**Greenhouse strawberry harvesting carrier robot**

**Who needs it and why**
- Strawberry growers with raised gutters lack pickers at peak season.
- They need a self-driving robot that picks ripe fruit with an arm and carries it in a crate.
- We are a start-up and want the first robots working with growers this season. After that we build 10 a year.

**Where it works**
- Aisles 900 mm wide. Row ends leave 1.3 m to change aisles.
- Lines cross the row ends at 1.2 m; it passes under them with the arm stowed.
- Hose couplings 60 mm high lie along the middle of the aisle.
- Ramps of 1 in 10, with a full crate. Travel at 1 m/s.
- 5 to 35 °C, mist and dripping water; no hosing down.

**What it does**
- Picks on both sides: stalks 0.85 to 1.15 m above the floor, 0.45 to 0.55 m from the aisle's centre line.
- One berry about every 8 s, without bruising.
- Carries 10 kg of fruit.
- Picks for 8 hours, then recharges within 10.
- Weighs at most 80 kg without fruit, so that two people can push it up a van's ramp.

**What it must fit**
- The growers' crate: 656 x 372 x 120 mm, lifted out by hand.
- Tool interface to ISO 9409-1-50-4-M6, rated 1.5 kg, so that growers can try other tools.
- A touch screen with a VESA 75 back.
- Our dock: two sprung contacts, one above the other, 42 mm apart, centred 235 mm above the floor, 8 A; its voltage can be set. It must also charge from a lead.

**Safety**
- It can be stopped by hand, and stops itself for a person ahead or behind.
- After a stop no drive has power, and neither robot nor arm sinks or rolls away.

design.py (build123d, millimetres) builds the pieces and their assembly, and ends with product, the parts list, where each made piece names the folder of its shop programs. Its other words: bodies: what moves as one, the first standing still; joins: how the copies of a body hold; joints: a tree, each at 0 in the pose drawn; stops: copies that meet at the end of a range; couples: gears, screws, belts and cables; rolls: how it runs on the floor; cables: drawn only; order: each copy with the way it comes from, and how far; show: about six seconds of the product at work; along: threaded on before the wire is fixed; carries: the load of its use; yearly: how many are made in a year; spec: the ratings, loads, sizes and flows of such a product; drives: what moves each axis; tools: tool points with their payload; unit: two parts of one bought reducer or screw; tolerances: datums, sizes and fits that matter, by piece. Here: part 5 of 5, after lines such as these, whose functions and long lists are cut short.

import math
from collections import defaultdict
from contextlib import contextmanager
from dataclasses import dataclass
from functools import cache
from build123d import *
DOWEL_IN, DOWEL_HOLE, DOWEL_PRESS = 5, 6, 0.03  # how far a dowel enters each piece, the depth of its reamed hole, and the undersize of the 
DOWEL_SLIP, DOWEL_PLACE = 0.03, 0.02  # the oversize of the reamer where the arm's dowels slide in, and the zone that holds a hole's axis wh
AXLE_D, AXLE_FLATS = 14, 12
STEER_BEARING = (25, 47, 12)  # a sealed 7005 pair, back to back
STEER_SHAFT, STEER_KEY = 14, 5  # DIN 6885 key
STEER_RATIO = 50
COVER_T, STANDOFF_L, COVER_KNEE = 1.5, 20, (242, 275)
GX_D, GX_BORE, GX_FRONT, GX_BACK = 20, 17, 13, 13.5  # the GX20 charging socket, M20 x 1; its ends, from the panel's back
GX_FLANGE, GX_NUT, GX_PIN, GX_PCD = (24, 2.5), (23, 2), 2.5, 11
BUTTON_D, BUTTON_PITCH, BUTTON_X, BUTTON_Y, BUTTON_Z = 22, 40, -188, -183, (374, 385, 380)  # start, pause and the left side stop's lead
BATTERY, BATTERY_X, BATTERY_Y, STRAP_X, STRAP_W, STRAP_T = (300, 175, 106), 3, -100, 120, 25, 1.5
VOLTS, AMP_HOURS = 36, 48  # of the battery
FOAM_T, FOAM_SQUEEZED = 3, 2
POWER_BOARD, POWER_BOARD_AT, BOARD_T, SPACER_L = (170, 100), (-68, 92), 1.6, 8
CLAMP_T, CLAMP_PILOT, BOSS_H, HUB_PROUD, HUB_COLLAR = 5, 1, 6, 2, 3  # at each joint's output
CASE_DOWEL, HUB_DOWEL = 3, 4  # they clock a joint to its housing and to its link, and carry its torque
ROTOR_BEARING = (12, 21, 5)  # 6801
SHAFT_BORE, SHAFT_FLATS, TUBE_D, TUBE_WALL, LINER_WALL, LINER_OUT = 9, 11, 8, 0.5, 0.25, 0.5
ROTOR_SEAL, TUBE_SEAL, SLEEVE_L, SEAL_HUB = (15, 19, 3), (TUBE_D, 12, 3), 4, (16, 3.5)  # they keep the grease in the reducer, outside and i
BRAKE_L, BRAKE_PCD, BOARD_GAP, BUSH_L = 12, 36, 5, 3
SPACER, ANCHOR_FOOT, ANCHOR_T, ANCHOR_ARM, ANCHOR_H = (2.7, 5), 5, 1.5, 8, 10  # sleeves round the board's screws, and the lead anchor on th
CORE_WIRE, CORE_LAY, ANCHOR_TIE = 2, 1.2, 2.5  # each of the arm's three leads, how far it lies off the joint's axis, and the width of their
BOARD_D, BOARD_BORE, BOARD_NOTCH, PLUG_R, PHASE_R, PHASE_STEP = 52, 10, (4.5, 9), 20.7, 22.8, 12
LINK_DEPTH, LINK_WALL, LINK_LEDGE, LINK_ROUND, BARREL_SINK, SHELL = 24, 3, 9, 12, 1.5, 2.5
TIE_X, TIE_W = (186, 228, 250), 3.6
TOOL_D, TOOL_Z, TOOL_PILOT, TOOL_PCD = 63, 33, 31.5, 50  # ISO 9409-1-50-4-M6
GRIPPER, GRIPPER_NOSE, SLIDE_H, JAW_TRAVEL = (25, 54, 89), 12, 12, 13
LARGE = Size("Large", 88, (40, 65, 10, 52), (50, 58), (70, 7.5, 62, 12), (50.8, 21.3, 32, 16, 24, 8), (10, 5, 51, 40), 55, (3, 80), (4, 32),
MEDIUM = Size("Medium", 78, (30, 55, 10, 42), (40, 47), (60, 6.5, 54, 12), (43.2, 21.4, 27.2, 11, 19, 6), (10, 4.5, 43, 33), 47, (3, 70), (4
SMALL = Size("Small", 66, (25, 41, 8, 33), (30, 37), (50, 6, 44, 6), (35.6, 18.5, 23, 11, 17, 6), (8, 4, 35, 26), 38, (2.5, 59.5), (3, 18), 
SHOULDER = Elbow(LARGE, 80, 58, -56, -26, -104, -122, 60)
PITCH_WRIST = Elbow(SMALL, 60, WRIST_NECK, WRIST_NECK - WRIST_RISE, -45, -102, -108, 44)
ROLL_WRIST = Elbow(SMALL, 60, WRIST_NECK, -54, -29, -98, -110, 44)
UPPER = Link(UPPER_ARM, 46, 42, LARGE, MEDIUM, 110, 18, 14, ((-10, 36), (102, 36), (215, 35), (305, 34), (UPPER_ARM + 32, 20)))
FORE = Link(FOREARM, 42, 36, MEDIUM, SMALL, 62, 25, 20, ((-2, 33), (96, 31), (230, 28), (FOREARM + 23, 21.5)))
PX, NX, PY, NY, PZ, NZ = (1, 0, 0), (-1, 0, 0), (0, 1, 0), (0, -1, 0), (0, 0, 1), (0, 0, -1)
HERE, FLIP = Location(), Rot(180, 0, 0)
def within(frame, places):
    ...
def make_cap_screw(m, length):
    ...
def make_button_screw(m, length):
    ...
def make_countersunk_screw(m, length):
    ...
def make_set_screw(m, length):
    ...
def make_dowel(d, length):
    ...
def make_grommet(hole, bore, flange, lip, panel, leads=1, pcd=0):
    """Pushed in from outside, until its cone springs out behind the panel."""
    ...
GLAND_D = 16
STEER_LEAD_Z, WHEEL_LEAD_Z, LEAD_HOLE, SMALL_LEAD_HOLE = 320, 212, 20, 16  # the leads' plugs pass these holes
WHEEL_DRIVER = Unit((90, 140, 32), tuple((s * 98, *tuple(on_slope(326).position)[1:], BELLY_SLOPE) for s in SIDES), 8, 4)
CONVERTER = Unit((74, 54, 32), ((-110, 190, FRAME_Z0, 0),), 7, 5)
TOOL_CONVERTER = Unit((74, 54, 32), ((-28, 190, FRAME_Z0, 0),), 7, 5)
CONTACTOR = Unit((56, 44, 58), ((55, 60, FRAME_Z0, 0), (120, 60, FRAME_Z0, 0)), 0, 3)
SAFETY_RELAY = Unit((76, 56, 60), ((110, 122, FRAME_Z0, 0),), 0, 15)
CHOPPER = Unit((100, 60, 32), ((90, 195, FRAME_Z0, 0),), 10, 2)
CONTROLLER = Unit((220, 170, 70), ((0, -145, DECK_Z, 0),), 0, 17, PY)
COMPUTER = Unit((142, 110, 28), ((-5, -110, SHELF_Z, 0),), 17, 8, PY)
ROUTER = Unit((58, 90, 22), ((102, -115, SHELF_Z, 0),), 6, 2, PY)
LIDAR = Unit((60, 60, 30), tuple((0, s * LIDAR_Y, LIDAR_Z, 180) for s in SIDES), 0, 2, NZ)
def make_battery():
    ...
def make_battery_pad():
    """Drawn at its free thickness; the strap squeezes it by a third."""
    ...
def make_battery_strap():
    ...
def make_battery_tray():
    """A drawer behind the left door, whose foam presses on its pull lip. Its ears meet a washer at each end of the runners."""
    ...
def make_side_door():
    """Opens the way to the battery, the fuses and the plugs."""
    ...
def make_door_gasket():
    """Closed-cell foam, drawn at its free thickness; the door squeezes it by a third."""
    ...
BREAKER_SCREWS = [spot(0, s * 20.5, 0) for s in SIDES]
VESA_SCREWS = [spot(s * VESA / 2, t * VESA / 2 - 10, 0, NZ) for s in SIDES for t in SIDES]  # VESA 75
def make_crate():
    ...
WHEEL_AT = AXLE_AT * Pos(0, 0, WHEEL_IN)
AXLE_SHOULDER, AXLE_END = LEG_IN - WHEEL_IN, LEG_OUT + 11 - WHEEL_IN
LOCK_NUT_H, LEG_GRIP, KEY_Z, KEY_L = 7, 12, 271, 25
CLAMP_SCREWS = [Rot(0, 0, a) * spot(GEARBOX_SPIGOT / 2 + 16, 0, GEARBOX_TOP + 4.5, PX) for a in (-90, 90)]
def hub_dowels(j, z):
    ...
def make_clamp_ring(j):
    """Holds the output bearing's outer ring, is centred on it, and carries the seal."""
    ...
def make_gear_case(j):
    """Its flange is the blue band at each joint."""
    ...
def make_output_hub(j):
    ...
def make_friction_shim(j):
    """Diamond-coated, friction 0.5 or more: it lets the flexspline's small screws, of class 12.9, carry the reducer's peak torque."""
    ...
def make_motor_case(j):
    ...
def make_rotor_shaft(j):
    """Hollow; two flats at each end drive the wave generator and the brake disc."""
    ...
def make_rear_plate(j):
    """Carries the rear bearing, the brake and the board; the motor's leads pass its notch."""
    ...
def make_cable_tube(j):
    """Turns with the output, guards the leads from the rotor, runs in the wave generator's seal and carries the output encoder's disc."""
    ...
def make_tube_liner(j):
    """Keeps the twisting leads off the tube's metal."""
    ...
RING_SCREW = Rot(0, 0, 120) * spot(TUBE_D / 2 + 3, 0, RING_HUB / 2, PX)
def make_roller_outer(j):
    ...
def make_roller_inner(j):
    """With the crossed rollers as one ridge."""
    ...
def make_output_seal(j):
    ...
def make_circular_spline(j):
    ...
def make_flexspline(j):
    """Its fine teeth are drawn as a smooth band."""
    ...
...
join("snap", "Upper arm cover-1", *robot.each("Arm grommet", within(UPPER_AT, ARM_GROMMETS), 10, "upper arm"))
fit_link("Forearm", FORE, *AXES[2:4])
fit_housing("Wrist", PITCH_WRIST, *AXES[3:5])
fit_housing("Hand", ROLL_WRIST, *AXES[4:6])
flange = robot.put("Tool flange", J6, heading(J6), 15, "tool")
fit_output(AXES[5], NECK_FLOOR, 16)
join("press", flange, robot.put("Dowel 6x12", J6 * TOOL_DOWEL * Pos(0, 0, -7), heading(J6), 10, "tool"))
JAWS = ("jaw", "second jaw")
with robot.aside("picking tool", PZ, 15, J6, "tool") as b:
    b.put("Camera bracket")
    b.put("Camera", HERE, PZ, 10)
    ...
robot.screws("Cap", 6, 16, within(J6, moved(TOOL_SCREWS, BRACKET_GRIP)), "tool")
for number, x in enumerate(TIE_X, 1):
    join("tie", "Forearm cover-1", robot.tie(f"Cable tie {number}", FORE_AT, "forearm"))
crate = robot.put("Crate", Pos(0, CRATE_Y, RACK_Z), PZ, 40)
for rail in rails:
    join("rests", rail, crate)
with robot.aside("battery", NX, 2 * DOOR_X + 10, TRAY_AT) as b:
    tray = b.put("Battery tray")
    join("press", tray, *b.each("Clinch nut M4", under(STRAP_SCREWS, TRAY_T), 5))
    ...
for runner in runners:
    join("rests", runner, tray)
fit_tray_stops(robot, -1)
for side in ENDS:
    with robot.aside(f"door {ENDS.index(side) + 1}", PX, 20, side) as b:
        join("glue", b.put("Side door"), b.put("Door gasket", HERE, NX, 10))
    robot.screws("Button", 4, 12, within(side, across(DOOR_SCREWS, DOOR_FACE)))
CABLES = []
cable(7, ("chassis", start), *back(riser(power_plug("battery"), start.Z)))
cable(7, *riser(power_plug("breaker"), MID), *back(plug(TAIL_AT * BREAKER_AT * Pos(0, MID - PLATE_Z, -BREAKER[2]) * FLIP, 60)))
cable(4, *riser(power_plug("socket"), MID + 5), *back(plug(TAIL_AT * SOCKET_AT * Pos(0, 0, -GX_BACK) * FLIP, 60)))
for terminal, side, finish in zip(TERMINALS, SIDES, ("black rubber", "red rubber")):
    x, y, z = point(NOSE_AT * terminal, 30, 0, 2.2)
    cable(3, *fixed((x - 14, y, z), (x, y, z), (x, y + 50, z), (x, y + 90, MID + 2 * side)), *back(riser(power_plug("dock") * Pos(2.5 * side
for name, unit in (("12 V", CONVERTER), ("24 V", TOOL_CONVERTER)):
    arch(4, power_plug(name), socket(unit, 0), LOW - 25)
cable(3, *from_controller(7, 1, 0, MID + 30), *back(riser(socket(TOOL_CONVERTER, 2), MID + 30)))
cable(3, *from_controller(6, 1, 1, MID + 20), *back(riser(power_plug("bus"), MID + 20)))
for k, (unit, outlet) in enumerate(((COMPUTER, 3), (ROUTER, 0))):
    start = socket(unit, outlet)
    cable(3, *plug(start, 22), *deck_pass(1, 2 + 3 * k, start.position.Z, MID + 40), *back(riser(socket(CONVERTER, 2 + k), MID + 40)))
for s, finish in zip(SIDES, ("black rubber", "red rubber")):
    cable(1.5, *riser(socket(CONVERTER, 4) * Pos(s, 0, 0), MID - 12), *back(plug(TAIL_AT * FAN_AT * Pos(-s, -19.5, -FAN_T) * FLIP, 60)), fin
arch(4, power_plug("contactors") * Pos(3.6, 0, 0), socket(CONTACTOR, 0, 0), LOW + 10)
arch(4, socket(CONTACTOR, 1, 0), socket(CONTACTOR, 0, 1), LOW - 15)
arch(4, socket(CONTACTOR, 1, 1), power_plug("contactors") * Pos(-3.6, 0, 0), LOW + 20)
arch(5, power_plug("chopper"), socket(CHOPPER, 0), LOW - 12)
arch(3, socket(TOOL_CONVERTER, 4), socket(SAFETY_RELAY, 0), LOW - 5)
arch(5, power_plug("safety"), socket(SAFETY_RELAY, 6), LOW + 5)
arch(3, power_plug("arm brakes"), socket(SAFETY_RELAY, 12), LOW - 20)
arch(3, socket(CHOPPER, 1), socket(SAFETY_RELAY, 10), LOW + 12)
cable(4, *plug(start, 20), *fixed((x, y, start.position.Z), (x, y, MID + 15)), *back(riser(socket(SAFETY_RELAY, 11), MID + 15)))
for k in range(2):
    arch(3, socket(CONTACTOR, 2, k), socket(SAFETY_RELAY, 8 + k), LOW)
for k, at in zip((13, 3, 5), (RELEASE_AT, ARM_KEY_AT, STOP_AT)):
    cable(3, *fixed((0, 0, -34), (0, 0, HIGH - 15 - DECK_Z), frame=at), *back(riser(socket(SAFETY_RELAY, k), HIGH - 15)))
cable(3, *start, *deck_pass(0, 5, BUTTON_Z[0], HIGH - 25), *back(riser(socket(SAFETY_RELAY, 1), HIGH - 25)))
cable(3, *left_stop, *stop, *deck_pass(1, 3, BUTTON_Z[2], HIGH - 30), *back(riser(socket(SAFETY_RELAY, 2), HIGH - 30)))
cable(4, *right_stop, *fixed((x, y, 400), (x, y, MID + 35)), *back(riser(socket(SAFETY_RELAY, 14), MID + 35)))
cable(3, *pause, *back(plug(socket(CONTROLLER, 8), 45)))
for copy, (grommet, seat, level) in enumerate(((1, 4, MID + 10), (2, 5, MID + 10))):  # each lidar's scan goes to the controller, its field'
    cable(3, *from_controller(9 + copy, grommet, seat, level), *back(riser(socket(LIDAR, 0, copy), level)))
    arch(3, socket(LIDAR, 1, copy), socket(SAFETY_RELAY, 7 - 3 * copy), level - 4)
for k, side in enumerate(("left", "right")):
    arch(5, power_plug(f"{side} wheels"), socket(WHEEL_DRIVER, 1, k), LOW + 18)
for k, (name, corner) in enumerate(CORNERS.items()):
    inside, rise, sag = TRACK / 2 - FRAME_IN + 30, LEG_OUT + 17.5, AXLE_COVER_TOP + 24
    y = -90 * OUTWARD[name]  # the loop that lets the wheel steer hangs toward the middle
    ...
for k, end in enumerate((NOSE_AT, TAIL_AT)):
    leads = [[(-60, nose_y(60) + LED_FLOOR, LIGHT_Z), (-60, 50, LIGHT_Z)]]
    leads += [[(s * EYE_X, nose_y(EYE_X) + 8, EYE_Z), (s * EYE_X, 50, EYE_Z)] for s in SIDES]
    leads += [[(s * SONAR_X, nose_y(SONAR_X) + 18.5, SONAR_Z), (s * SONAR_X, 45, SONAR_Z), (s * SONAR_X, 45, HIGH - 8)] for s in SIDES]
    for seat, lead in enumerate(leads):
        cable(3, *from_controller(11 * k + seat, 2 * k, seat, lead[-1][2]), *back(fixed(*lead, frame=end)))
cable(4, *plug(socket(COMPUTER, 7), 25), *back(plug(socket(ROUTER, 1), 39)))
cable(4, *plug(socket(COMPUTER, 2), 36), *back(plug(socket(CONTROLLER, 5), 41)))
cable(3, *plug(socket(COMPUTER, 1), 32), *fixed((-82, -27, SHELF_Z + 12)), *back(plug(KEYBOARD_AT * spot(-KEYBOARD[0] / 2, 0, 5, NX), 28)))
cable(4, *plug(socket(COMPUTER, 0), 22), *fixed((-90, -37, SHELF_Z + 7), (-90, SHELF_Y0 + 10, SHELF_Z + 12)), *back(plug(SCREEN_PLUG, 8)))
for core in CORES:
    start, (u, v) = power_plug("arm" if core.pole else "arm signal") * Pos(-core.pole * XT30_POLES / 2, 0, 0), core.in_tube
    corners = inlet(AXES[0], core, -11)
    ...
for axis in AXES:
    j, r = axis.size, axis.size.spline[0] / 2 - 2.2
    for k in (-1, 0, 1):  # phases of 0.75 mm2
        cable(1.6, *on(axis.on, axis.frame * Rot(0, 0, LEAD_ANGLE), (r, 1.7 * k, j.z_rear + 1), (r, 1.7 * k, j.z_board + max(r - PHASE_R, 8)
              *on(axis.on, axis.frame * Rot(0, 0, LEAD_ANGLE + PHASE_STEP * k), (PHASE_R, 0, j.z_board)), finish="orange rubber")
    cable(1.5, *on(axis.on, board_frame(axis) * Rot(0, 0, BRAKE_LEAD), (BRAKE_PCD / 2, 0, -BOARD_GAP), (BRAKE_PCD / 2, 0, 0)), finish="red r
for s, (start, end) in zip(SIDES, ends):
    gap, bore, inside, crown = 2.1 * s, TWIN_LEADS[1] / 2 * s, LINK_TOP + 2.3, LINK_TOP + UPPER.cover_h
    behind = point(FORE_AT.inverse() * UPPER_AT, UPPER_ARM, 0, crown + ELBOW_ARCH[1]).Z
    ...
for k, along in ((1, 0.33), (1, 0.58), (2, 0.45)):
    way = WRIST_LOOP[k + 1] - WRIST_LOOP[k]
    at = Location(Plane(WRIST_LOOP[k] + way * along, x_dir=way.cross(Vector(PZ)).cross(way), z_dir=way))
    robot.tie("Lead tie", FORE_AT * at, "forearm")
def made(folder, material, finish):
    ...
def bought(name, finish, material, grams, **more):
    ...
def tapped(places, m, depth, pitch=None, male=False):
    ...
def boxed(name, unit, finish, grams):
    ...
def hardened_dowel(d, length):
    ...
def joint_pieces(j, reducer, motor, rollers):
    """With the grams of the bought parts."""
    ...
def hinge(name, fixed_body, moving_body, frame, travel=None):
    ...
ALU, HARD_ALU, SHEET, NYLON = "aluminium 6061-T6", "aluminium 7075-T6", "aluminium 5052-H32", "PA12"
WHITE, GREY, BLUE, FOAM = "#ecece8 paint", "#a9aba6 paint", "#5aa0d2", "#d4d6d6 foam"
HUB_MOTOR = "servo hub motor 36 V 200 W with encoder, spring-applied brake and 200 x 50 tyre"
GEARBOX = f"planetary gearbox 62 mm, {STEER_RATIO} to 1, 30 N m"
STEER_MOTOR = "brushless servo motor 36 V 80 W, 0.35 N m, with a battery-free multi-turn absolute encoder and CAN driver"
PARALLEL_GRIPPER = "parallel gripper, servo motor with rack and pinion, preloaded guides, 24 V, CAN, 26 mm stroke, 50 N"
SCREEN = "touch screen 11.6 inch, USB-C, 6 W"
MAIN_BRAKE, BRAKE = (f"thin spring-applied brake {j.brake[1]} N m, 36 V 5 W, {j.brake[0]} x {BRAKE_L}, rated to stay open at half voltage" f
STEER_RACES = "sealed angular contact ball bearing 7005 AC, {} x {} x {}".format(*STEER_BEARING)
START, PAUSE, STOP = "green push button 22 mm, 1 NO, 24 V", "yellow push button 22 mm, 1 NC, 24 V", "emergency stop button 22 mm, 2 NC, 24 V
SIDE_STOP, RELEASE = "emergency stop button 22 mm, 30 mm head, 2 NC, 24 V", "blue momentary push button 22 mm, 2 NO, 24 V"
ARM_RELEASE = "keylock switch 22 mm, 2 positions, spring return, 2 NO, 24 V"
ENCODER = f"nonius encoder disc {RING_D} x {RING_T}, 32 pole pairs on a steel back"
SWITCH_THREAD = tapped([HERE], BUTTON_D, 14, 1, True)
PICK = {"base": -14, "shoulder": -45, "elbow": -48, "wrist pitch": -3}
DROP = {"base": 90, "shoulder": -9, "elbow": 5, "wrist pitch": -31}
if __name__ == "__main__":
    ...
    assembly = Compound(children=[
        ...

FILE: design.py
        PLACES["Shoulder housing"][0] * make_joint_housing(SHOULDER),  # Shoulder housing-1
        PLACES["Shoulder cap"][0] * make_joint_cap(SHOULDER),  # Shoulder cap-1
        PLACES["Shoulder cap gasket"][0] * make_cap_gasket(SHOULDER),  # Shoulder cap gasket-1
        PLACES["Upper arm"][0] * make_link(UPPER),  # Upper arm-1
        PLACES["Upper arm barrel"][0] * make_barrel(UPPER),  # Upper arm barrel-1
        PLACES["Medium gear case"][0] * make_gear_case(MEDIUM),  # Medium gear case-1
        PLACES["Medium roller outer ring"][0] * make_roller_outer(MEDIUM),  # Medium roller outer ring-1
        PLACES["Medium roller inner ring"][0] * make_roller_inner(MEDIUM),  # Medium roller inner ring-1
        PLACES["Medium output hub"][0] * make_output_hub(MEDIUM),  # Medium output hub-1
        PLACES["Medium friction shim"][0] * make_friction_shim(MEDIUM),  # Medium friction shim-1
        PLACES["Medium flexspline"][0] * make_flexspline(MEDIUM),  # Medium flexspline-1
        PLACES["Medium circular spline"][0] * make_circular_spline(MEDIUM),  # Medium circular spline-1
        PLACES["Medium motor case"][0] * make_motor_case(MEDIUM),  # Medium motor case-1
        PLACES["Medium rotor shaft"][0] * make_rotor_shaft(MEDIUM),  # Medium rotor shaft-1
        PLACES["Medium magnet rotor"][0] * make_magnet_rotor(MEDIUM),  # Medium magnet rotor-1
        PLACES["Medium wave generator"][0] * make_wave_generator(MEDIUM),  # Medium wave generator-1
        PLACES["Medium stator"][0] * make_stator_stack(MEDIUM),  # Medium stator-1
        PLACES["Medium windings"][0] * make_stator_windings(MEDIUM),  # Medium windings-1
        PLACES["Medium rear plate"][0] * make_rear_plate(MEDIUM),  # Medium rear plate-1
        *[at * make_brake_body(SMALL.brake[0]) for at in PLACES["Brake"]],  # Brake
        *[at * make_brake_disc() for at in PLACES["Brake disc"]],  # Brake disc
        PLACES["Medium cable tube"][0] * make_cable_tube(MEDIUM),  # Medium cable tube-1
        PLACES["Medium tube liner"][0] * make_tube_liner(MEDIUM),  # Medium tube liner-1
        PLACES["Medium clamp ring"][0] * make_clamp_ring(MEDIUM),  # Medium clamp ring-1
        PLACES["Medium seal"][0] * make_output_seal(MEDIUM),  # Medium seal-1
        PLACES["Upper arm cover"][0] * make_link_cover(UPPER),  # Upper arm cover-1
        PLACES["Upper arm gasket"][0] * make_cover_gasket(UPPER),  # Upper arm gasket-1
        *[at * make_grommet(SMALL_LEAD_HOLE, 4, 21, 2, SHELL, *TWIN_LEADS) for at in PLACES["Arm grommet"]],  # Arm grommet
        PLACES["Forearm"][0] * make_link(FORE),  # Forearm-1
        PLACES["Forearm barrel"][0] * make_barrel(FORE),  # Forearm barrel-1
        *[at * make_gear_case(SMALL) for at in PLACES["Small gear case"]],  # Small gear case
        *[at * make_roller_outer(SMALL) for at in PLACES["Small roller outer ring"]],  # Small roller outer ring
        *[at * make_roller_inner(SMALL) for at in PLACES["Small roller inner ring"]],  # Small roller inner ring
        *[at * make_output_hub(SMALL) for at in PLACES["Small output hub"]],  # Small output hub
        *[at * make_friction_shim(SMALL) for at in PLACES["Small friction shim"]],  # Small friction shim
        *[at * make_flexspline(SMALL) for at in PLACES["Small flexspline"]],  # Small flexspline
        *[at * make_circular_spline(SMALL) for at in PLACES["Small circular spline"]],  # Small circular spline
        *[at * make_motor_case(SMALL) for at in PLACES["Small motor case"]],  # Small motor case
        *[at * make_rotor_shaft(SMALL) for at in PLACES["Small rotor shaft"]],  # Small rotor shaft
        *[at * make_magnet_rotor(SMALL) for at in PLACES["Small magnet rotor"]],  # Small magnet rotor
        *[at * make_wave_generator(SMALL) for at in PLACES["Small wave generator"]],  # Small wave generator
        *[at * make_stator_stack(SMALL) for at in PLACES["Small stator"]],  # Small stator
        *[at * make_stator_windings(SMALL) for at in PLACES["Small windings"]],  # Small windings
        *[at * make_rear_plate(SMALL) for at in PLACES["Small rear plate"]],  # Small rear plate
        *[at * make_cable_tube(SMALL) for at in PLACES["Small cable tube"]],  # Small cable tube
        *[at * make_tube_liner(SMALL) for at in PLACES["Small tube liner"]],  # Small tube liner
        *[at * make_clamp_ring(SMALL) for at in PLACES["Small clamp ring"]],  # Small clamp ring
        *[at * make_output_seal(SMALL) for at in PLACES["Small seal"]],  # Small seal
        PLACES["Forearm cover"][0] * make_link_cover(FORE),  # Forearm cover-1
        PLACES["Forearm gasket"][0] * make_cover_gasket(FORE),  # Forearm gasket-1
        PLACES["Wrist housing"][0] * make_joint_housing(PITCH_WRIST),  # Wrist housing-1
        PLACES["Wrist cap"][0] * make_joint_cap(PITCH_WRIST),  # Wrist cap-1
        PLACES["Wrist cap gasket"][0] * make_cap_gasket(PITCH_WRIST),  # Wrist cap gasket-1
        PLACES["Hand housing"][0] * make_joint_housing(ROLL_WRIST),  # Hand housing-1
        PLACES["Hand cap"][0] * make_joint_cap(ROLL_WRIST),  # Hand cap-1
        PLACES["Hand cap gasket"][0] * make_cap_gasket(ROLL_WRIST),  # Hand cap gasket-1
        PLACES["Tool flange"][0] * make_tool_flange(),  # Tool flange-1
        PLACES["Dowel 6x12"][0] * make_dowel(6, 12),  # Dowel 6x12-1
        PLACES["Camera bracket"][0] * make_camera_bracket(),  # Camera bracket-1
        PLACES["Camera"][0] * make_camera(),  # Camera-1
        PLACES["Gripper body"][0] * make_gripper_body(),  # Gripper body-1
        PLACES["Gripper head"][0] * make_gripper_rail(),  # Gripper head-1
        *[at * make_gripper_slide() for at in PLACES["Gripper slide"]],  # Gripper slide
        *[at * make_jaw() for at in PLACES["Jaw"]],  # Jaw
        *[at * make_jaw_pad() for at in PLACES["Jaw pad"]],  # Jaw pad
        PLACES["Blade"][0] * make_blade(),  # Blade-1
        PLACES["Anvil"][0] * make_anvil(),  # Anvil-1
        *[at * make_lead_tie() for at in PLACES["Lead tie"]],  # Lead tie
        PLACES["Cable tie 1"][0] * make_cable_tie(TIE_X[0]),  # Cable tie 1-1
        PLACES["Cable tie 2"][0] * make_cable_tie(TIE_X[1]),  # Cable tie 2-1
        PLACES["Cable tie 3"][0] * make_cable_tie(TIE_X[2]),  # Cable tie 3-1
        PLACES["Crate"][0] * make_crate(),  # Crate-1
        PLACES["Battery tray"][0] * make_battery_tray(),  # Battery tray-1
        PLACES["Battery"][0] * make_battery(),  # Battery-1
        *[at * make_battery_strap() for at in PLACES["Battery strap"]],  # Battery strap
        *[at * make_battery_pad() for at in PLACES["Battery pad"]],  # Battery pad
        *[at * make_side_door() for at in PLACES["Side door"]],  # Side door
        *[at * make_door_gasket() for at in PLACES["Door gasket"]],  # Door gasket
        *[at * make_dowel(2, 6) for at in PLACES["Dowel 2x6"]],  # Dowel 2x6
        *[at * make_dowel(3, 10) for at in PLACES["Dowel 3x10"]],  # Dowel 3x10
        *[at * make_dowel(4, 10) for at in PLACES["Dowel 4x10"]],  # Dowel 4x10
        *[at * make_dowel(4, 16) for at in PLACES["Dowel 4x16"]],  # Dowel 4x16
        *[at * make_dowel(6, 16) for at in PLACES["Dowel 6x16"]],  # Dowel 6x16
        *[at * make_button_screw(3, 5) for at in PLACES["Button screw M3x5"]],  # Button screw M3x5
        *[at * make_button_screw(3, 8) for at in PLACES["Button screw M3x8"]],  # Button screw M3x8
        *[at * make_button_screw(3, 20) for at in PLACES["Button screw M3x20"]],  # Button screw M3x20
        *[at * make_button_screw(4, 6) for at in PLACES["Button screw M4x6"]],  # Button screw M4x6
        *[at * make_button_screw(4, 8) for at in PLACES["Button screw M4x8"]],  # Button screw M4x8
        *[at * make_button_screw(4, 10) for at in PLACES["Button screw M4x10"]],  # Button screw M4x10
        *[at * make_button_screw(4, 12) for at in PLACES["Button screw M4x12"]],  # Button screw M4x12
        *[at * make_button_screw(4, 16) for at in PLACES["Button screw M4x16"]],  # Button screw M4x16
        *[at * make_button_screw(4, 20) for at in PLACES["Button screw M4x20"]],  # Button screw M4x20
        *[at * make_button_screw(5, 10) for at in PLACES["Button screw M5x10"]],  # Button screw M5x10
        *[at * make_button_screw(5, 12) for at in PLACES["Button screw M5x12"]],  # Button screw M5x12
        *[at * make_button_screw(5, 30) for at in PLACES["Button screw M5x30"]],  # Button screw M5x30
        *[at * make_button_screw(5, 35) for at in PLACES["Button screw M5x35"]],  # Button screw M5x35
        *[at * make_button_screw(6, 12) for at in PLACES["Button screw M6x12"]],  # Button screw M6x12
        *[at * make_cap_screw(2, 6) for at in PLACES["Cap screw M2x6"]],  # Cap screw M2x6
        *[at * make_cap_screw(2.5, 8) for at in PLACES["Cap screw M2.5x8"]],  # Cap screw M2.5x8
        *[at * make_cap_screw(2.5, 12) for at in PLACES["Cap screw M2.5x12"]],  # Cap screw M2.5x12
        *[at * make_cap_screw(2.5, 16) for at in PLACES["Cap screw M2.5x16"]],  # Cap screw M2.5x16
        *[at * make_cap_screw(2.5, 25) for at in PLACES["Cap screw M2.5x25"]],  # Cap screw M2.5x25
        *[at * make_cap_screw(2.5, 35) for at in PLACES["Cap screw M2.5x35"]],  # Cap screw M2.5x35
        *[at * make_cap_screw(3, 10) for at in PLACES["Cap screw M3x10"]],  # Cap screw M3x10
        *[at * make_cap_screw(3, 12) for at in PLACES["Cap screw M3x12"]],  # Cap screw M3x12
        *[at * make_cap_screw(3, 16) for at in PLACES["Cap screw M3x16"]],  # Cap screw M3x16
        *[at * make_cap_screw(3, 20) for at in PLACES["Cap screw M3x20"]],  # Cap screw M3x20
        *[at * make_cap_screw(4, 16) for at in PLACES["Cap screw M4x16"]],  # Cap screw M4x16
        *[at * make_cap_screw(4, 20) for at in PLACES["Cap screw M4x20"]],  # Cap screw M4x20
        *[at * make_cap_screw(4, 25) for at in PLACES["Cap screw M4x25"]],  # Cap screw M4x25
        *[at * make_cap_screw(5, 20) for at in PLACES["Cap screw M5x20"]],  # Cap screw M5x20
        *[at * make_cap_screw(5, 25) for at in PLACES["Cap screw M5x25"]],  # Cap screw M5x25
        *[at * make_cap_screw(6, 16) for at in PLACES["Cap screw M6x16"]],  # Cap screw M6x16
        *[at * make_cap_screw(6, 20) for at in PLACES["Cap screw M6x20"]],  # Cap screw M6x20
        *[at * make_countersunk_screw(2, 6) for at in PLACES["Countersunk screw M2x6"]],  # Countersunk screw M2x6
        *[at * make_countersunk_screw(2, 8) for at in PLACES["Countersunk screw M2x8"]],  # Countersunk screw M2x8
        *[at * make_countersunk_screw(4, 8) for at in PLACES["Countersunk screw M4x8"]],  # Countersunk screw M4x8
        *[at * make_countersunk_screw(4, 20) for at in PLACES["Countersunk screw M4x20"]],  # Countersunk screw M4x20
        *[at * make_countersunk_screw(4, 25) for at in PLACES["Countersunk screw M4x25"]],  # Countersunk screw M4x25
        *[at * make_set_screw(2, 3) for at in PLACES["Set screw M2x3"]],  # Set screw M2x3
        *[at * make_set_screw(4, 16) for at in PLACES["Set screw M4x16"]],  # Set screw M4x16
    ])

DOWEL_SETS = {  # the holes of dowels that enter together, at half their depth
    **{f"{j.name} output hub": (HUB_DOWEL - DOWEL_PRESS, hub_dowels(j, HUB_PROUD - DOWEL_HOLE / 2)) for j in (LARGE, MEDIUM)},
    **{name: (HUB_DOWEL + DOWEL_SLIP, within(frame, hub_dowels(j, HUB_PROUD + DOWEL_HOLE / 2)))
       for name, j, frame in (("Shoulder housing", LARGE, neck_frame(SHOULDER)), ("Upper arm", LARGE, HERE), ("Forearm", MEDIUM, HERE))},
}

product = {
    "name": "Greenhouse strawberry harvesting carrier robot",
    "yearly": 10,
    "pieces": {
        "Side frame": made("side_frame", ALU, WHITE),
        "End plate": made("end_plate", ALU, WHITE),
        "Cross beam": made("cross_beam", "aluminium 6063-T6", WHITE),
        "Backing bar": made("backing_bar", ALU, "aluminium"),
        "Arm bridge": made("arm_bridge", ALU, "aluminium"),
        "Belly pan": made("belly_pan", SHEET, WHITE),
        "Bow plate": made("bow_plate", SHEET, WHITE),
        "Battery tray": made("battery_tray", SHEET, WHITE),
        "Side door": made("side_door", SHEET, WHITE),
        "Side cover": made("side_cover", SHEET, WHITE),
        "Deck": made("deck", SHEET, WHITE),
        "Battery strap": made("battery_strap", SHEET, "aluminium"),
        "Power board": made("power_board", "FR4", "green"),
        "Nose panel": made("nose_panel", NYLON, "#3d4049 paint"),
        "Light strip": made("light_strip", NYLON, "#aea6f7 plastic"),
        "Charging plate": made("charging_plate", "acetal (POM)", "#c6ccd0 plastic"),
        "Charging strip": made("charging_strip", "brass C360", "nickel"),
        "Service plate": made("service_plate", SHEET, "aluminium"),
        "Screen stand": made("screen_stand", SHEET, WHITE),
        "Computer shelf": made("computer_shelf", SHEET, "aluminium"),
        "Button box": made("button_box", NYLON, "#26272b plastic"),
        "Rack arm": made("rack_arm", ALU, GREY),
        "Rack foot": made("rack_foot", ALU, "#3a3a44 anodised aluminium"),
        "Rack rail": made("rack_rail", "aluminium 6063-T6", GREY),
        "Stop bracket": made("stop_bracket", SHEET, GREY),
        "Corner housing": made("corner_housing", ALU, WHITE),
        "Kingpin": made("kingpin", "stainless steel 304", "stainless steel"),
        "Wheel leg": made("wheel_leg", ALU, WHITE),
        "Axle cover": made("axle_cover", NYLON, "#ecece8 plastic"),
        "Arm base": made("arm_base", ALU, WHITE),
        "Shoulder housing": made("shoulder_housing", ALU, WHITE),
        "Wrist housing": made("wrist_housing", ALU, WHITE),
        "Hand housing": made("hand_housing", ALU, WHITE),
        "Shoulder cap": made("shoulder_cap", NYLON, f"{BLUE} paint"),
        "Wrist cap": made("wrist_cap", NYLON, f"{BLUE} paint"),
        "Hand cap": made("hand_cap", NYLON, f"{BLUE} paint"),
        "Upper arm": made("upper_arm", ALU, WHITE),
        "Forearm": made("forearm", ALU, WHITE),
        "Upper arm barrel": made("upper_arm_barrel", ALU, WHITE),
        "Forearm barrel": made("forearm_barrel", ALU, WHITE),
        "Upper arm cover": made("upper_arm_cover", NYLON, f"{BLUE} paint"),
        "Forearm cover": made("forearm_cover", NYLON, f"{BLUE} paint"),
        "Joint board": made("joint_board", "FR4", "green"),
        "Tool flange": made("tool_flange", ALU, WHITE),
        "Camera bracket": made("camera_bracket", ALU, "aluminium"),
        "Jaw": made("jaw", HARD_ALU, "anodised aluminium"),
        "Jaw pad": made("jaw_pad", "silicone", "white rubber"),
        "Blade": made("blade", "stainless steel 420", "stainless steel"),
        "Anvil": made("anvil", "stainless steel 420", "stainless steel"),
        "Tray runner": made("tray_runner", "acetal (POM)", "black plastic"),
        "Lidar hanger": made("lidar_hanger", SHEET, "aluminium"),
        "Door gasket": made("door_gasket", "foam", "black foam"),
        "Contact bush": made("contact_bush", "brass C360", "nickel"),
        "Bearing retainer": made("bearing_retainer", HARD_ALU, "aluminium"),
        "Lead anchor": made("lead_anchor", NYLON, "#ecece8 plastic"),
        "Shoulder cap gasket": made("shoulder_cap_gasket", "foam", FOAM),
        "Wrist cap gasket": made("wrist_cap_gasket", "foam", FOAM),
        "Hand cap gasket": made("hand_cap_gasket", "foam", FOAM),
        "Upper arm gasket": made("upper_arm_gasket", "foam", FOAM),
        "Forearm gasket": made("forearm_gasket", "foam", FOAM),
        **joint_pieces(LARGE, (110, 45, 72), (0.75, 89, 103, 62), (93, 67)),
        **joint_pieces(MEDIUM, (75, 30, 47), (0.5, 68, 70, 46), (71, 49)),
        **joint_pieces(SMALL, (45, 18, 29), (0.25, 40, 43, 28), (29, 21)),
        "Rotor bearing outer ring": {"bought": "BEARING 6801"},
        "Rotor bearing inner ring": {"bought": "BEARING 6801"},
        "Rotor seal": bought("thin rotary shaft seal {} x {} x {}, without spring, NBR".format(*ROTOR_SEAL), "black rubber", "rubber NBR", 0.6),
        "Tube seal": bought("thin rotary shaft seal {} x {} x {}, without spring, NBR".format(*TUBE_SEAL), "black rubber", "rubber NBR", 0.4),
        "Wear sleeve": bought(f"hardened and ground spacer ring {ROTOR_BEARING[0]} x {ROTOR_SEAL[0]} x {SLEEVE_L}", "ground steel", "hardened steel, 60 HRC", 2),
        "Wave washer": bought("wave spring washer for bearing 6801, 20.6 x 17.4 x 0.25, 25 N", "blackened steel", "spring steel", 0.2),
        "Main brake": bought(MAIN_BRAKE, "blackened steel", "steel", 130),
        "Main brake disc": bought(MAIN_BRAKE, "steel", "steel", 10),
        "Brake": bought(BRAKE, "blackened steel", "steel", 75),
        "Brake disc": bought(BRAKE, "steel", "steel", 10),
        "Motor encoder ring": bought(f"{ENCODER}, bore {SHAFT_FLATS}", "black", "steel", 7),
        "Output encoder ring": bought(f"{ENCODER}, on a hub of bore {TUBE_D} for an M2 set screw", "black", "steel", 10, threads=tapped([RING_SCREW], 2, 3)),
        "Power socket": bought("board connector AMASS XT30UPB-M, 15 A, 30 A peak", "yellow plastic", "PA66", 0.9),
        "Power plug": bought("lead connector AMASS XT30U-F, 15 A, 30 A peak", "yellow plastic", "PA66", 0.9),
        "Signal socket": bought("board connector JST GH, 4 ways", "white plastic", "PA66", 0.15),
        "Signal plug": bought("lead connector JST GH, 4 ways", "white plastic", "PA66", 0.12),
        "Tube bush": bought(f"nylon plain bearing {TUBE_D} x {BOARD_BORE} x {BUSH_L}", "grey plastic", "PA66", 0.1),
        "Board spacer": bought("spacer sleeve 2.7 x 5 x 5", "brass", "brass", 0.6),
        "Anchor sleeve": bought(f"spacer sleeve 2.7 x 5 x {ANCHOR_H}", "brass", "brass", 1.2),
        "Anchor tie": bought(f"cable tie {ANCHOR_TIE} x 100, nylon, 80 N", "black plastic", "PA66", 0.1, flexible=True),
        "Steering bearing outer ring": bought(STEER_RACES, "steel", "bearing steel", 52),
        "Steering bearing inner ring": bought(STEER_RACES, "steel", "bearing steel", 23),
        "Lock nut": bought("self-locking bearing nut KM5, M25x1.5", "steel", "steel", 28, threads=tapped([Pos(0, 0, LOCK_NUT_H)], STEER_BEARING[0], LOCK_NUT_H, 1.5)),
        "Gearbox case": bought(GEARBOX, "aluminium", "aluminium", 420),
        "Gearbox output": bought(GEARBOX, "steel", "steel", 300),
        "Gearbox input": bought(GEARBOX, "steel", "steel", 25),
        "Key": bought(f"parallel key DIN 6885 A {STEER_KEY} x {STEER_KEY} x {KEY_L}", "steel", "steel", 4),
        "Steering flange": bought(STEER_MOTOR, "aluminium", "aluminium", 150, threads=tapped(CLAMP_SCREWS, 4, 16)),
        "Steering cover": bought(STEER_MOTOR, "#26272b plastic", "PA6", 140),
        "Steering stator": bought(STEER_MOTOR, "copper", "electrical steel", 260),
        "Steering rotor": bought(STEER_MOTOR, "steel", "steel", 120),
        "Hub stator": bought(HUB_MOTOR, "steel", "steel", 1350, threads=tapped([Pos(0, 0, AXLE_END)], AXLE_D, 20, 1.5, True)),
        "Hub shell": bought(HUB_MOTOR, "#b4bcc4 paint", "aluminium", 850),
        "Tyre": bought(HUB_MOTOR, "#3a3a3c rubber", "rubber", 500),
        "Axle washer": {"bought": "ISO7089 M14"},
        "Axle nut": {"bought": "ISO4035 M14x1.5"},
        "Battery": bought(f"lithium-ion NMC battery {VOLTS} V {AMP_HOURS} Ah, 50 A, 10S10P, to IEC 62619, with protection board, fuse and thermistor", "#24466e plastic", "ABS", 9000),
        "Battery pad": bought(f"self-adhesive EPDM foam strip {STRAP_W} x {FOAM_T}", "black foam", "EPDM foam", 1.5),
        "Wheel driver": boxed("two-channel hub servo driver 24 to 48 V, 2 x 15 A, CAN, its logic and brake outputs on a supply of their own, holding the brakes at half voltage", WHEEL_DRIVER, "#26272b anodised aluminium", 430),
        "Converter 12 V": boxed("DC converter 24 to 60 V in, 12 V 10 A", CONVERTER, "aluminium", 220),
        "Converter 24 V": boxed("DC converter 30 to 60 V in, 24 V 5 A", TOOL_CONVERTER, "aluminium", 220),
        "Contactor": boxed("DC contactor 60 V 50 A with mirror contact, coil 24 V", CONTACTOR, "black plastic", 190),
        "Safety relay": boxed("configurable two-channel safety relay 24 V, six contacts 60 V 6 A, with contactor feedback and state outputs", SAFETY_RELAY, "yellow plastic", 270),
        "Brake chopper": boxed("brake chopper with resistor, from 43 V, 30 A, 600 J a stop, 50 W, with a thermal switch in its ready contact", CHOPPER, "aluminium", 240),
        "Controller": boxed("motion controller 24 V 20 W with CAN, Ethernet and sensor ports", CONTROLLER, "#44474d paint", 1100),
        "Computer": boxed("fanless vision computer 12 V 30 W", COMPUTER, "#7a3b34 anodised aluminium", 620),
        "Router": boxed("wireless router 12 V 5 W", ROUTER, "aluminium", 150),
        "Lidar": boxed("2D lidar 360 degrees, 24 V 4 W, with a protective field's output and a gasket round its sockets", LIDAR, "black plastic", 170),

        "Screen case": bought(SCREEN, "#34373d plastic", "ABS", 520, threads=tapped(VESA_SCREWS, 4, 8)),
        "Screen glass": bought(SCREEN, "#8b949b glass", "glass", 95),
        "Keyboard": bought("mini keyboard, USB", "#8d9094 plastic", "ABS", 160),
        "Mouse": bought("wireless mouse with its own cell", "#4a4b4f plastic", "ABS", 70, prop=True),
        "Start switch": bought(START, "#2f8f72 plastic", "PA6", 25, threads=SWITCH_THREAD),
        "Start button": bought(START, "#2f8f72 plastic", "PA6", 3),
        "Pause switch": bought(PAUSE, "#f0a818 plastic", "PA6", 25, threads=SWITCH_THREAD),
        "Pause button": bought(PAUSE, "#f0a818 plastic", "PA6", 3),
        "Stop switch": bought(STOP, "#f0a818 plastic", "PA6", 35, threads=SWITCH_THREAD),
        "Stop button": bought(STOP, "#c8241c plastic", "PA6", 10),
        "Side stop switch": bought(SIDE_STOP, "#f0a818 plastic", "PA6", 28, threads=SWITCH_THREAD),
        "Side stop button": bought(SIDE_STOP, "#c8241c plastic", "PA6", 7),
        "Release switch": bought(RELEASE, "#26272b plastic", "PA6", 25, threads=SWITCH_THREAD),
        "Release button": bought(RELEASE, "#24569e plastic", "PA6", 3),
        "Arm release switch": bought(ARM_RELEASE, "#26272b plastic", "PA6", 30, threads=SWITCH_THREAD),
        "Arm release key": bought(ARM_RELEASE, "nickel", "zinc", 22),
        "Switch nut": bought("hex lock nut M22x1, 26 across flats, 2.5 high", "nickel", "brass", 4, threads=tapped([Pos(0, 0, 2.5)], BUTTON_D, 2.5, 1)),
        "Main breaker": bought("rocker circuit breaker 80 V DC 40 A", "black plastic", "PA6", 60, threads=tapped(BREAKER_SCREWS, 3, 7)),
        "Charging socket": bought("circular panel socket GX20, 2 pins, 250 V, 10 A", "nickel", "zinc", 18.8, threads=tapped([Pos(0, 0, GX_FRONT)], GX_D, GX_FRONT, 1, True)),
        "Socket nut": bought("hex lock nut M20x1, {} across flats, {} high".format(*GX_NUT), "nickel", "brass", 2.4, threads=tapped([Pos(0, 0, GX_NUT[1])], GX_D, GX_NUT[1], 1)),
        "Fan": bought("fan 40 x 10, 12 V 1 W", "black plastic", "PBT", 14),
        "Light tape": bought("LED tape 24 V 2 W, 300 x 8", "white plastic", "polyimide", 5),
        "Sonar": bought("ultrasonic range sensor 24 V, 18.5 mm", "#4c4c56 plastic", "ABS", 12),
        "Docking eye": bought("infrared docking receiver 24 V, 12 mm", "black plastic", "PC", 2),
        "Ring terminal": bought("ring terminal M4, 1.5 mm2", "tin", "copper", 1),
        "Crate": bought("slotted fruit crate 656 x 372 x 120, food grade", "#f0d2d2 plastic", "PP", 1030),
        "Camera": bought("stereo depth camera, USB-C, 2 W", "aluminium", "aluminium", 72, threads=tapped(CAMERA_SCREWS, 3, 6)),
        "Gripper body": bought(PARALLEL_GRIPPER, "#9a9ca2 anodised aluminium", "aluminium", 300, threads=tapped(GRIPPER_SCREWS, 3, 8)),
        "Gripper head": bought(PARALLEL_GRIPPER, "blackened steel", "steel", 60),
        "Gripper slide": bought(PARALLEL_GRIPPER, "steel", "steel", 20, threads=tapped(JAW_SCREWS, 3, 8)),
        **{f"Cable tie {k + 1}": bought("cable tie 3.6 x 300, nylon, 180 N", "white plastic", "PA66", 1, flexible=True) for k in range(len(TIE_X))},
        "Lead tie": bought("cable tie 3.6 x 100, nylon, 180 N", "black plastic", "PA66", 0.2, flexible=True),
        "Small grommet": bought("slit sealing grommet for a 20 mm hole, for one 4 mm lead", "black rubber", "rubber EPDM", 2.4),
        "Shelf grommet": bought("push-in rubber grommet for a 10 mm hole in 2 mm sheet, bore 7", "black rubber", "rubber", 0.7),
        "Large grommet": bought("slit sealing grommet for a 20 mm hole, for six 3 mm leads", "black rubber", "rubber EPDM", 2.7),
        "Deck grommet": bought("slit sealing grommet for a 16 mm hole, for one 4 mm lead", "black rubber", "rubber EPDM", 1.9),
        "Arm grommet": bought("slit sealing grommet for a 16 mm hole, for two 4 mm leads", "black rubber", "rubber EPDM", 1.7),
        "Gland": bought("split cable gland M16x1.5 for leads of 4 to 7 mm", "black plastic", "PA66", 7, threads=tapped([HERE], GLAND_D, 8, 1.5, True)),
        "Gland nut": bought("hex lock nut M16x1.5, 22 across flats, 5 high", "black plastic", "PA66", 1.3, threads=tapped([Pos(0, 0, 5)], GLAND_D, 5, 1.5)),
        "Stop washer": bought("large washer ISO7093 M4, 12 x 1", "zinc steel", "steel", 0.8),
        "Lead clip": bought("screw-down cable clamp for two 4 mm leads", "black plastic", "PA66", 1),
        "Standoff": bought("brass pillar M4 x 20 with an 8 mm stud", "brass", "brass", 6, threads=tapped([HERE], 4, 8, male=True) + tapped([Pos(0, 0, STANDOFF_L)], 4, 10)),
        "Board post": bought(f"hexagon standoff M3 x {SPACER_L}, 5.5 across flats, brass", "brass", "brass", 1.3, threads=tapped([Pos(0, 0, SPACER_L)], 3, SPACER_L)),
        "Clinch nut M4": {"bought": "CLINCH M4"},
        "Clinch nut M5": {"bought": "CLINCH M5"},
        "Nut M3": {"bought": "ISO4032 M3"},
        "Nut M4": {"bought": "ISO4032 M4"},
        "Spring washer": {"bought": "DIN137 M4"},
        "Dowel 4x12": {"bought": "ISO2338 4x12"},
        "Dowel 6x12": {"bought": "ISO2338 6x12"},
        **{f"Dowel {d}x{length}": hardened_dowel(d, length) for d, length in ((2, 6), (3, 10), (4, 10), (4, 16), (6, 16))},
        **{name: {"bought": f"{SCREW_KINDS[kind]} M{m}x{length}", "finish": "zinc steel"} for name, (kind, m, length) in SCREWS.items()},
        "Countersunk screw M4x25": {"bought": "ISO10642 M4x25", "finish": "brass", "material": "brass"},  # at the strips' terminals
    },
    "bodies": dict(BODIES),
    "joins": JOINS,
    "joints": [
        *(hinge(f"{name} steering", "chassis", f"{name} leg", at, (-90, 90)) for name, at in CORNERS.items()),
        *(hinge(f"{name} steering rotor", "chassis", f"{name} steering rotor", at) for name, at in CORNERS.items()),
        *(hinge(f"{name} wheel", f"{name} leg", f"{name} wheel", Pos(at.position) * WHEEL_AT) for name, at in CORNERS.items()),
        *(hinge(axis.name, axis.on, axis.moves, axis.frame, axis.travel) for axis in AXES),
        *(hinge(f"{axis.name} rotor", axis.on, f"{axis.name} rotor", axis.frame) for axis in AXES),
        *({"name": jaw, "type": "slide", "on": "tool", "moves": jaw, "at": numbers((J6 * at).position), "axis": heading(J6 * at, NY), "range": [0, JAW_TRAVEL]} for jaw, at in zip(JAWS, JAW_AT)),
    ],
    "stops": [{"joint": "jaw", "at": 0, "between": ["Gripper slide-1", "Gripper head-1"]}, {"joint": "jaw", "at": JAW_TRAVEL, "between": ["Gripper slide-1", "Gripper slide-2"]}],
    "couples": [
        *({"follows": f"{name} steering rotor", "drive": f"{name} steering", "ratio": STEER_RATIO, "between": [f"Gearbox input-{k}", f"Gearbox output-{k}"], "unit": True} for k, name in enumerate(CORNERS, 1)),
        *ARM_COUPLES,
        {"follows": "second jaw", "drive": "jaw", "ratio": 1, "between": ["Gripper slide-2", "Gripper slide-1"], "unit": True},
    ],
    "drives": [
        *({"joint": f"{name} wheel", "by": [f"Hub stator-{k}", f"Hub shell-{k}"], "rated": 8, "peak": 16, "speed": 1140, "brake": True} for k, name in enumerate(CORNERS, 1)),
        *({"joint": f"{name} steering", "by": [f"Steering stator-{k}", f"Steering rotor-{k}"], "rated": 15, "peak": 30, "speed": 90} for k, name in enumerate(CORNERS, 1)),
        *ARM_DRIVES,
        {"joint": "jaw", "by": ["Gripper head-1", "Gripper slide-1"], "rated": 50, "peak": 50, "speed": 50},
    ],
    "tools": [{"on": "Tool flange-1", "at": numbers(point(J6, 0, 0, TOOL_Z)), "payload_kg": 1.5}],  # the rating includes the picking tool, whose own mass is counted as well
    "rolls": {"along": [0, -1, 0], "wheels": [[f"{name} wheel", f"Tyre-{k}"] for k, name in enumerate(CORNERS, 1)]},
    "carries": [{"on": ["Crate-1"], "newtons": 100}],
    # Battery 36 V 48 Ah, 42 V when full -> main breaker 40 A -> power board. The dock's strips and the charging socket feed the battery's side of the breaker 8 A,
    #   through Schottky diodes and a 10 A fuse: it charges overnight. The robot docks at 33 V; the protection board cuts off at 30 V, and bars charging below 0 and over 45 C.
    # Standing rails, 5 A fuse each: 12 V 10 A converter -> computer, router, fan; 24 V 5 A converter -> controller, safety relay.
    # Safety relay's inputs: all three stop buttons (two channels each), both lidars' fields, the start button, the release button, the key switch, both contactors' mirror contacts,
    #   the chopper's ready contact and thermal switch, and the arm's rail behind its fuse, which must be live while the contactors are closed.
    # A lead of its own tells the controller the relay's state (running, stopped and by what, wheels freed, arm freed). At a stop the controller drops all pending
    #   motion, and the relay takes the start button only after the controller has answered on that lead that it has.
    # A stop opens all of the relay's contacts, and so cuts every drive and closes every brake. Contacts 1, 3, 4 and 5 share a 5 A fuse:
    #   1. precharge, through 10 ohm to the drive rail, half a second before
    #   2. the coils of two contactors in series, which switch the drive rail; if one has welded, its mirror contact bars the next start;
    #   3. the wheels' brake rail, 36 V 1.2 A -> the wheel drivers' logic and four wheel brakes;
    #   4. the arm's brake rail, 36 V, 0.8 A to open and 0.2 A to hold -> six arm brakes. Each joint's board gives its coil the full rail for 0.2 s, then chops it at 20 kHz to 18 V.
    #      This rail does not feed the boards: one that loses the drive rail closes its brake;
    #   5. the arm's release line, 36 V 0.2 A, open in normal running -> wakes the joint boards without the drive rail;
    #   6. the tool rail, 24 V 1 A -> power board -> gripper.
    # With the contactors open, holding the release button closes contact 3 alone: the carrier can be pushed, and the arm stays braked.
    #   Holding the key turned closes 4 and 5: only the one joint that was chosen on the screen opens, against its shorted windings, while a helper holds its link.
    #   With a flat battery the charger feeds both.
    # Drive rail, 36 V, each drive's lead with the CAN pair from the controller:
    #   chopper, 10 A fuse, which holds the rail to 43 V when the motors brake, with 30 A in pulses;
    #   left and right wheel driver, 15 A fuse each -> four hub motors, 10 A peak in the phases, with their encoders and brakes in the same lead;
    #   four steering servos with their own drivers and encoders, 2.5 A each, on one 10 A fuse;
    #   arm, 20 A fuse, XT30 plugs and 1.5 mm2 -> six joint boards in a chain; all six at their rated torque and speed take 15 A, the shoulder at its peak 10 A.
    #   Each board drives its motor (7.2, 5.5 or 3.4 A rated in the phases, 14.8 A peak) and its brake, and reads both encoder discs; a jumper on the last ends the bus.
    #   The arm's signal lead carries the CAN pair, its brake rail and its release line.
    # Controller, 24 V ports -> two light tapes, four sonars, four docking eyes, both lidars, pause button. Computer -> controller, router, keyboard, screen and camera.
    "cables": CABLES,
    "tolerances": {name: {"features": [{"at": numbers(at.position), "d": d, "position": DOWEL_PLACE} for at in places]} for name, (d, places) in DOWEL_SETS.items()},
    "order": robot.steps,
    "show": [
        {"move": {"roll": 400}, "seconds": 1},
        {"move": {**PICK, "wrist yaw": 14, "tool roll": 0}, "seconds": 1.2},
        {"move": {"jaw": JAW_TRAVEL}, "seconds": 0.4},
        {"move": {"tool roll": 45, "wrist yaw": 0}, "seconds": 0.5},
        {"move": {**DROP, "tool roll": 0}, "seconds": 1.4},
        {"move": {"jaw": 0}, "seconds": 0.4},
        {"move": {**dict.fromkeys(DROP, 0), **{f"{name} steering": 90 for name in CORNERS}}, "seconds": 1.4},
        {"move": {f"{name} steering": 0 for name in CORNERS}, "seconds": 1},
    ],
    "spec": {"grams": 60000, "volts": VOLTS, "run_hours": 8, "mates": [["Tool flange-1", "PCD 50"], ["Screen stand-1", "VESA 75"]]},
}
